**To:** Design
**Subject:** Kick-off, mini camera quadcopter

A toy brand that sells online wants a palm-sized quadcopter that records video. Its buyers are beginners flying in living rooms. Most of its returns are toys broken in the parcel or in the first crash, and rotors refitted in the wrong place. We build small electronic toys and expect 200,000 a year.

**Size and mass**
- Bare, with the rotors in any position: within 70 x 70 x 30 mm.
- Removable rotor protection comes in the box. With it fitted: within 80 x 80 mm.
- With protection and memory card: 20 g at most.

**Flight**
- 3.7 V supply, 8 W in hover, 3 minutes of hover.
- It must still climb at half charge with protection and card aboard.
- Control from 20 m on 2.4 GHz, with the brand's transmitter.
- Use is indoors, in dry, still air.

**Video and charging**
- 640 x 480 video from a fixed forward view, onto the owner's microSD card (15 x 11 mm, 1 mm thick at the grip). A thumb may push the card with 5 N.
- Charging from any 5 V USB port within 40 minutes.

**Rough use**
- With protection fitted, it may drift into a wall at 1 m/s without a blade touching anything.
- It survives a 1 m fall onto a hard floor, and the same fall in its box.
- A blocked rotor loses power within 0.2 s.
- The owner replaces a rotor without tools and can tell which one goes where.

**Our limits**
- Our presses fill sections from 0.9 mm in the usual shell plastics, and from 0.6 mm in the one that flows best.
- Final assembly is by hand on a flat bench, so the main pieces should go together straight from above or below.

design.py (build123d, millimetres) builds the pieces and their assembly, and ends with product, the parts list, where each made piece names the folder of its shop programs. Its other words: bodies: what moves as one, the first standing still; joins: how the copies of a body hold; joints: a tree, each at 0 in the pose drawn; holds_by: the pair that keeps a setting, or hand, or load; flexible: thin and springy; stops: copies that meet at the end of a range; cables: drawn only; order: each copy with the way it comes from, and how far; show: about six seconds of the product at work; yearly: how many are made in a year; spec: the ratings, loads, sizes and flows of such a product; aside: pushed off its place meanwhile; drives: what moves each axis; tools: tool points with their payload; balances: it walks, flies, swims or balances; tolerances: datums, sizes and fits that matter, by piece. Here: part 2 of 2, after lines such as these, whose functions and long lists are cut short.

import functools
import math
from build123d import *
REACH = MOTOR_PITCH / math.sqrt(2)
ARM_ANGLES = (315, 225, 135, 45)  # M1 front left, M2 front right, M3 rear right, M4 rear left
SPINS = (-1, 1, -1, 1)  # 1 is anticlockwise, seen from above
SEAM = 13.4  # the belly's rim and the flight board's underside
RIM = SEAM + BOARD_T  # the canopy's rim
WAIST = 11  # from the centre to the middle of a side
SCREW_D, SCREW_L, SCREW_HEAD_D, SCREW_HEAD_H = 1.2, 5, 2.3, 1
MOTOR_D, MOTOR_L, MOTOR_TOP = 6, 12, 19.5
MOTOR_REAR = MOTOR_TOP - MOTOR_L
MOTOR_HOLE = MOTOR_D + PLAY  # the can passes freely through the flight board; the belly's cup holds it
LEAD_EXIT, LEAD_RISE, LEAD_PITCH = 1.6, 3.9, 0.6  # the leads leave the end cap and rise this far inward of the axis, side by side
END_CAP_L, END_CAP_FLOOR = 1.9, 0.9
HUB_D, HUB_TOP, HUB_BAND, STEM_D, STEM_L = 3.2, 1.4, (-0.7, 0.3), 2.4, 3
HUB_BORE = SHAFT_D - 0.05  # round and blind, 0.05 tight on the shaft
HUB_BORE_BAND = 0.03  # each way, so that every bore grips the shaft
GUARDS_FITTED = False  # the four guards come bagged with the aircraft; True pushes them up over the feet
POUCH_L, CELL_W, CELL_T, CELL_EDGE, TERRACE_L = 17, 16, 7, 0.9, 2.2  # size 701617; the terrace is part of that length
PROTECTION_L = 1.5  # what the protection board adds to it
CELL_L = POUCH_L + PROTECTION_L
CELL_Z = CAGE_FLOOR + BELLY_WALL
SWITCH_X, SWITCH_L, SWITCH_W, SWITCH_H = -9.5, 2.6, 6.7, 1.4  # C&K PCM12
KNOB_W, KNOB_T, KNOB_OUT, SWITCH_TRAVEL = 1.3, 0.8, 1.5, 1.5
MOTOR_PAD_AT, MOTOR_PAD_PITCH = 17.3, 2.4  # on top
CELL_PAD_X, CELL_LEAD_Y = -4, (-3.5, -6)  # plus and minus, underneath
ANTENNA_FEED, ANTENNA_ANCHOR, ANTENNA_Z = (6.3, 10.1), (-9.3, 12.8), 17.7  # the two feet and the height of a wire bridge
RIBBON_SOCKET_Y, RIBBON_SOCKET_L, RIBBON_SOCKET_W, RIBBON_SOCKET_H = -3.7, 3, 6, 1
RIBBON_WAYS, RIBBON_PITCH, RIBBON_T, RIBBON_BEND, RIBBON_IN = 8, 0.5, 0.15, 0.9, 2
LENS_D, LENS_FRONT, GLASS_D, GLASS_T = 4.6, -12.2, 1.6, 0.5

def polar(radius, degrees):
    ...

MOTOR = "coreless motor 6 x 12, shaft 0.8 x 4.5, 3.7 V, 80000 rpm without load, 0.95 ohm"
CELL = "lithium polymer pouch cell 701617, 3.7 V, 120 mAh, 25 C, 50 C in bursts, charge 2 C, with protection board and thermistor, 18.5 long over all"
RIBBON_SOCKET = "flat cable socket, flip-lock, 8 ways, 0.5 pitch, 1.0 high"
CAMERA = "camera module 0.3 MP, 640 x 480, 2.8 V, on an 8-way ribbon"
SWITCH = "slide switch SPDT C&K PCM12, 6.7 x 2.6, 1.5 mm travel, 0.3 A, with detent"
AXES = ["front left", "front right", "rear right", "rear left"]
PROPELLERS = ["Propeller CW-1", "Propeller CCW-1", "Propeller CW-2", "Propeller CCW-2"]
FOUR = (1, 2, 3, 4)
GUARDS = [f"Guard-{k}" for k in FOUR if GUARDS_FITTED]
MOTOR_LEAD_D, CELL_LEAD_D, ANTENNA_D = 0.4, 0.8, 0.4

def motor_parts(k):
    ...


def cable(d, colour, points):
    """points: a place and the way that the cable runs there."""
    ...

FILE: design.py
def motor_lead(arm, side, colour):
    """From the end cap, round the can's rim, up the wire channel and through the board's slot to its pad on top."""
    y, pad_y, bend = side * LEAD_PITCH / 2, side * MOTOR_PAD_PITCH / 2, 3 * MOTOR_LEAD_D
    outlet, slot, pad = MOTOR_REAR + END_CAP_FLOOR / 2, REACH - MOTOR_HOLE / 2 - 0.3, MOTOR_PAD_AT - 0.3
    points = [((REACH - LEAD_EXIT, y, outlet), (0, 0, -1)), ((REACH - (LEAD_EXIT + LEAD_RISE) / 2, y, outlet - bend), (-1, 0, 0)), ((REACH - LEAD_RISE, y, outlet), (0, 0, 1)),
              ((slot, y, RIM), (0, 0, 1)), (((slot + pad) / 2, (y + pad_y) / 2, RIM + bend), (pad - slot, pad_y - y, 0)), ((pad, pad_y, RIM), (0, 0, -1))]
    return cable(MOTOR_LEAD_D, colour, [[Vector(v).rotate(Axis.Z, arm) for v in point] for point in points])


def cell_lead(side, pad_y, colour):
    """Along the terrace and round to its pad: long enough to be soldered with the cell lying beside the board."""
    x, z = (TERRACE_L + PROTECTION_L - CELL_L) / 2 + side * 0.5, CELL_Z + CELL_T - CELL_EDGE
    return cable(CELL_LEAD_D, colour, [((x, 5.6, z), (0, -0.6, 0.8)), ((x, 2.8, z + 1.4), (0, -1, 0)), ((x, pad_y + 4.5, z + 1.4), (0, -1, 0)),
                                       ((CELL_PAD_X, pad_y, SEAM - CELL_LEAD_D / 2), (1, 0, 0.45))])


def antenna():
    """A formed bridge of solid wire, 24 long: up from its feed, under the canopy's rear waist, into the rear right arm and down to a pad that only holds it.
    It stands 3.5 over the flight board, on the side away from the cell and beyond the recorder board's edge."""
    bend = 3 * ANTENNA_D
    (feed_x, feed_y), (anchor_x, anchor_y) = ANTENNA_FEED, ANTENNA_ANCHOR
    span = [((feed_x - bend, feed_y - 0.4), (-1, -0.3)), ((0, WAIST - 2), (-1, 0)), ((anchor_x + 2.3, anchor_y - 3.3), (-1, 0.5)), ((anchor_x + 0.55, anchor_y - 1.1), (-0.5, 1))]
    return cable(ANTENNA_D, "white", [*[((feed_x, feed_y, z), (0, 0, 1)) for z in (RIM, ANTENNA_Z - bend)], *[((*at, ANTENNA_Z), (*way, 0)) for at, way in span],
                                      *[((anchor_x, anchor_y, z), (0, 0, -1)) for z in (ANTENNA_Z - bend, RIM)]])


product = {
    "name": "Mini camera quadcopter",
    "yearly": 200000,
    "pieces": {
        "Belly": {"folder": "belly", "material": "ABS", "finish": "white plastic"},
        "Canopy": {"folder": "canopy", "material": "ABS", "finish": "#c8161d plastic"},
        "Propeller CW": {"folder": "propeller_cw", "material": "PA6", "finish": "white plastic"},
        "Propeller CCW": {"folder": "propeller_ccw", "material": "PA6", "finish": "white plastic"},
        "Guard": {"folder": "guard", "material": "PP", "finish": "white plastic"},  # four in the box; no copy stands here unless they are fitted
        "Flight board": {"folder": "flight_board", "material": "FR4", "finish": "#17663a plastic"},
        "Recorder board": {"folder": "recorder_board", "material": "FR4", "finish": "#17663a plastic"},
        "Card guide": {"folder": "card_guide", "material": "ABS", "finish": "#17663a plastic"},
        "Cell pad": {"folder": "cell_pad", "material": "foam", "finish": "black foam"},
        "Socket pad": {"folder": "socket_pad", "material": "foam", "finish": "black foam"},
        "Motor can": {"bought": MOTOR, "material": "steel, nickel plated", "finish": "nickel", "grams": 0.45},
        "Motor magnet": {"bought": MOTOR, "material": "neodymium magnet", "finish": "dark grey steel", "grams": 0.6},
        "Motor bush": {"bought": MOTOR, "material": "sintered bronze", "finish": "bronze", "grams": 0.01},
        "Motor end cap": {"bought": MOTOR, "material": "PA6-GF30, wire brushes", "finish": "white plastic", "grams": 0.04},
        "Motor winding": {"bought": MOTOR, "material": "copper", "finish": "copper", "grams": 0.18},
        "Motor shaft": {"bought": MOTOR, "material": "stainless steel", "finish": "steel", "grams": 0.06},
        "Cell": {"bought": CELL, "material": "foil pouch, lithium polymer", "finish": "silver foil", "grams": 3.3},
        "Cell tape": {"bought": "adhesive polyimide tape, 5 mm wide", "material": "polyimide", "finish": "#d08a1e plastic", "grams": 0.02, "flexible": True},
        "Camera head": {"bought": CAMERA, "material": "PC, image sensor", "finish": "black plastic", "grams": 0.14},
        "Camera lens": {"bought": CAMERA, "material": "acrylic", "finish": "clear", "grams": 0.002},
        "Camera ribbon": {"bought": CAMERA, "material": "copper on polyimide", "finish": "#b86a14 plastic", "grams": 0.01, "flexible": True},
        "Ribbon socket": {"bought": RIBBON_SOCKET, "material": "LCP, phosphor bronze", "finish": "#e8e0c8 plastic", "grams": 0.025},
        "Ribbon flap": {"bought": RIBBON_SOCKET, "material": "PA6", "finish": "black plastic", "grams": 0.005},
        "Card socket": {"bought": "microSD socket, push-push, 13.1 x 14 x 1.3", "material": "stainless steel, LCP", "finish": "steel", "grams": 0.3},
        "Header": {"bought": "pin header 1 x 3, 1.27 pitch, spacer 2.5, 1 A", "material": "brass pins in PA6", "finish": "black plastic", "grams": 0.04},
        "Switch case": {"bought": SWITCH, "material": "steel, PA6", "finish": "nickel", "grams": 0.06},
        "Switch slider": {"bought": SWITCH, "material": "PA6", "finish": "#b07a2a plastic", "grams": 0.01},
        "Charge socket": {"bought": "socket JST SM02B-SHLS, 2 poles, 1 A", "material": "PA6, phosphor bronze", "finish": "#e8e0c8 plastic", "grams": 0.05},
        "Screw": {"bought": f"TAPPING {SCREW_D}x{SCREW_L}", "finish": "nickel"},
    },
    "bodies": {"frame": ["Belly-1"], "slider": ["Switch slider-1"],
               **{f"{axis} rotor": [f"Motor winding-{k}", f"Motor shaft-{k}", prop] for k, axis, prop in zip(FOUR, AXES, PROPELLERS)}},
    "joins": [
        *[[f"Motor can-{k}", "Belly-1", "press"] for k in FOUR],
        *[[prop, f"Motor shaft-{k}", "press"] for k, prop in zip(FOUR, PROPELLERS)],
        *[[part, "Flight board-1", "solder"] for part in ("Header-1", "Switch case-1", "Charge socket-1")],
        *[[part, "Recorder board-1", "solder"] for part in ("Header-1", "Card socket-1", "Ribbon socket-1")],
        *[["Card guide-1", board, "press"] for board in ("Flight board-1", "Recorder board-1")],
        ["Socket pad-1", "Charge socket-1", "glue"],  # foam, between that socket and the cell
        ["Cell pad-1", "Flight board-1", "glue"], ["Cell pad-1", "Cell-1", "glue"], ["Cell tape-1", "Cell-1", "glue"],
        ["Camera head-1", "Belly-1", "glue"],
        ["Canopy-1", "Belly-1", "snap"],
        *[[guard, "Belly-1", "press"] for guard in GUARDS],
    ],
    "joints": [
        *[{"name": axis, "type": "hinge", "on": "frame", "moves": f"{axis} rotor", "at": [*polar(REACH, arm), MOTOR_TOP], "axis": [0, 0, spin]} for axis, arm, spin in zip(AXES, ARM_ANGLES, SPINS)],
        {"name": "power", "type": "slide", "on": "frame", "moves": "slider", "at": [SWITCH_X, 0, SEAM - SWITCH_H / 2], "axis": [0, 1, 0], "range": [0, SWITCH_TRAVEL],
         "holds_by": ["Switch slider-1", "Switch case-1"]},  # forward is off, back is on
    ],
    "stops": [{"joint": "power", "at": end, "between": ["Switch slider-1", "Switch case-1"]} for end in (0, SWITCH_TRAVEL)],
    # Direct drive: 0.44 mN m an ampere, 0.95 ohm. A rotor lifts 4 gf at 47,000 rpm, and the shell under it takes a tenth of that back.
    # Hover at 16 g: 49,500 rpm, 0.2 mN m and 0.5 A a motor. Full throttle, behind 0.29 ohm of cell, main switch and shunt:
    # 58,000 rpm, 0.67 A a motor and 22 gf net on a full cell; 54,000 rpm and 19 gf at half charge. The peak is what the controller allows in speeding up.
    "drives": [{"joint": axis, "by": [f"Motor can-{k}", f"Motor winding-{k}"], "rated": 0.0002, "peak": 0.0004, "speed": 58000 * 6, "brake": False} for k, axis in zip(FOUR, AXES)],
    "tools": [{"on": "Camera head-1", "at": [0, LENS_FRONT, SEAM], "payload_kg": 0.001}],
    "balances": True,  # it flies
    # CHG   5 V, 0.25 A from a plain USB lead, on the charge socket J2. The charger U5 gives the cell 0.23 A (1.9 C) up to 4.2 V, and lets nothing back to the socket.
    # CELL  3.7 V, 3 A, 6 A in bursts: two leads to J1 of the flight board. All of it returns through the shunt R19, which the controller reads.
    # VBAT  CELL behind the main switch Q6 (12 A), whose gate alone the slide switch carries. Off cuts motors, lights, logic and recorder.
    #       Motors M1 to M4, 0.7 A each at full throttle and 3.3 A blocked: two leads each to J11 to J14, switched on the low side by Q1 to Q4 (5 A), diodes D1 to D4.
    #       The controller ramps the throttle to keep the sum under 3 A, and stops the motors within 0.1 s if they draw more than their throttle explains.
    #       No brakes or encoders: the inertial sensor U2 on the flight board closes the loop.
    # +3V0  regulator U4, 40 mA: controller U1, sensor U2 and radio U3, whose antenna stands on J4 and J5.
    # +2V8  regulator on the recorder board, 130 mA, from VBAT through the header: video chip, flash, card, and the camera through its ribbon.
    # The leads are soldered, as in all such toys; plus (red or white) goes to the longer pad of a pair.
    "cables": [
        *[motor_lead(arm, side, colour) for arm, spin in zip(ARM_ANGLES, SPINS) for side, colour in zip((-1, 1), ("red", "blue") if spin < 0 else ("white", "black"))],
        *[cell_lead(side, y, colour) for side, y, colour in zip((1, -1), CELL_LEAD_Y, ("red", "black"))],
        antenna(),
    ],
    "order": [
        {"group": "recorder", "steps": [
            {"put": ["Recorder board-1"]},
            {"put": ["Ribbon socket-1", "Ribbon flap-1"], "from": [0, 0, 1], "travel": 5},
            {"put": ["Card socket-1"], "from": [0, 0, -1], "travel": 5},
            {"put": ["Header-1"], "from": [0, 0, -1], "travel": 6}]},
        {"group": "battery", "steps": [
            {"put": ["Cell-1"]},
            {"put": ["Cell tape-1"], "from": [-1, 0, 0], "travel": 8}]},
        {"group": "chassis", "steps": [
            {"put": ["Flight board-1"]},
            {"put": ["Switch case-1", "Switch slider-1"], "from": [0, 0, -1], "travel": 5},
            {"put": ["Charge socket-1"], "from": [0, 0, -1], "travel": 5},
            {"put": ["Card guide-1"], "from": [0, 0, 1], "travel": 12},
            {"put": ["@recorder"], "from": [0, 0, 1], "travel": 15},
            {"put": ["Cell pad-1", "Socket pad-1"], "from": [0, 0, -1], "travel": 8},
            {"put": ["@battery"], "from": [0, 0, -1], "travel": 10}]},
        {"put": ["Belly-1"]},
        *[{"put": motor_parts(k), "from": [0, 0, 1], "travel": 15} for k in FOUR],  # down to the bar, with the leads laid up the open channel
        {"put": ["@chassis"], "from": [0, 0, 1], "travel": 25},  # over the cans; the motors' leads come through the slots and are soldered from above
        {"put": ["Camera head-1", "Camera lens-1", "Camera ribbon-1"], "from": [0, 0, 1], "travel": 15, "aside": {"Ribbon flap-1": [0, RIBBON_IN + 0.1, RIBBON_SOCKET_H]}},  # the flap is up
        {"put": ["Canopy-1"], "from": [0, 0, 1], "travel": 15},
        {"put": [f"Screw-{k}" for k in FOUR], "from": [0, 0, -1], "travel": 20},
        {"put": PROPELLERS, "from": [0, 0, 1], "travel": 8},
        *[{"put": [guard], "from": [0, 0, -1], "travel": 25} for guard in GUARDS],
    ],
    "show": [
        {"move": {"power": SWITCH_TRAVEL}, "seconds": 0.7},
        {"light": True, "seconds": 0.5},
        {"move": dict.fromkeys(AXES, 720), "seconds": 1.5},
        {"move": dict.fromkeys(AXES, 2880), "seconds": 2, "steady": True},
        {"move": {axis: 4680 - 360 * spin for axis, spin in zip(AXES, SPINS)}, "seconds": 1.5, "steady": True},  # yaw: one diagonal runs faster
    ],
    "tolerances": {name: {"features": [{"at": [0, 0, -STEM_L / 2], "d": HUB_BORE, "size": [-HUB_BORE_BAND, HUB_BORE_BAND]}]} for name in ("Propeller CW", "Propeller CCW")},
    "spec": {"grams": 16 if GUARDS_FITTED else 15, "volts": 3.7, "watts": 8, "run_hours": 0.05},  # in hover
}
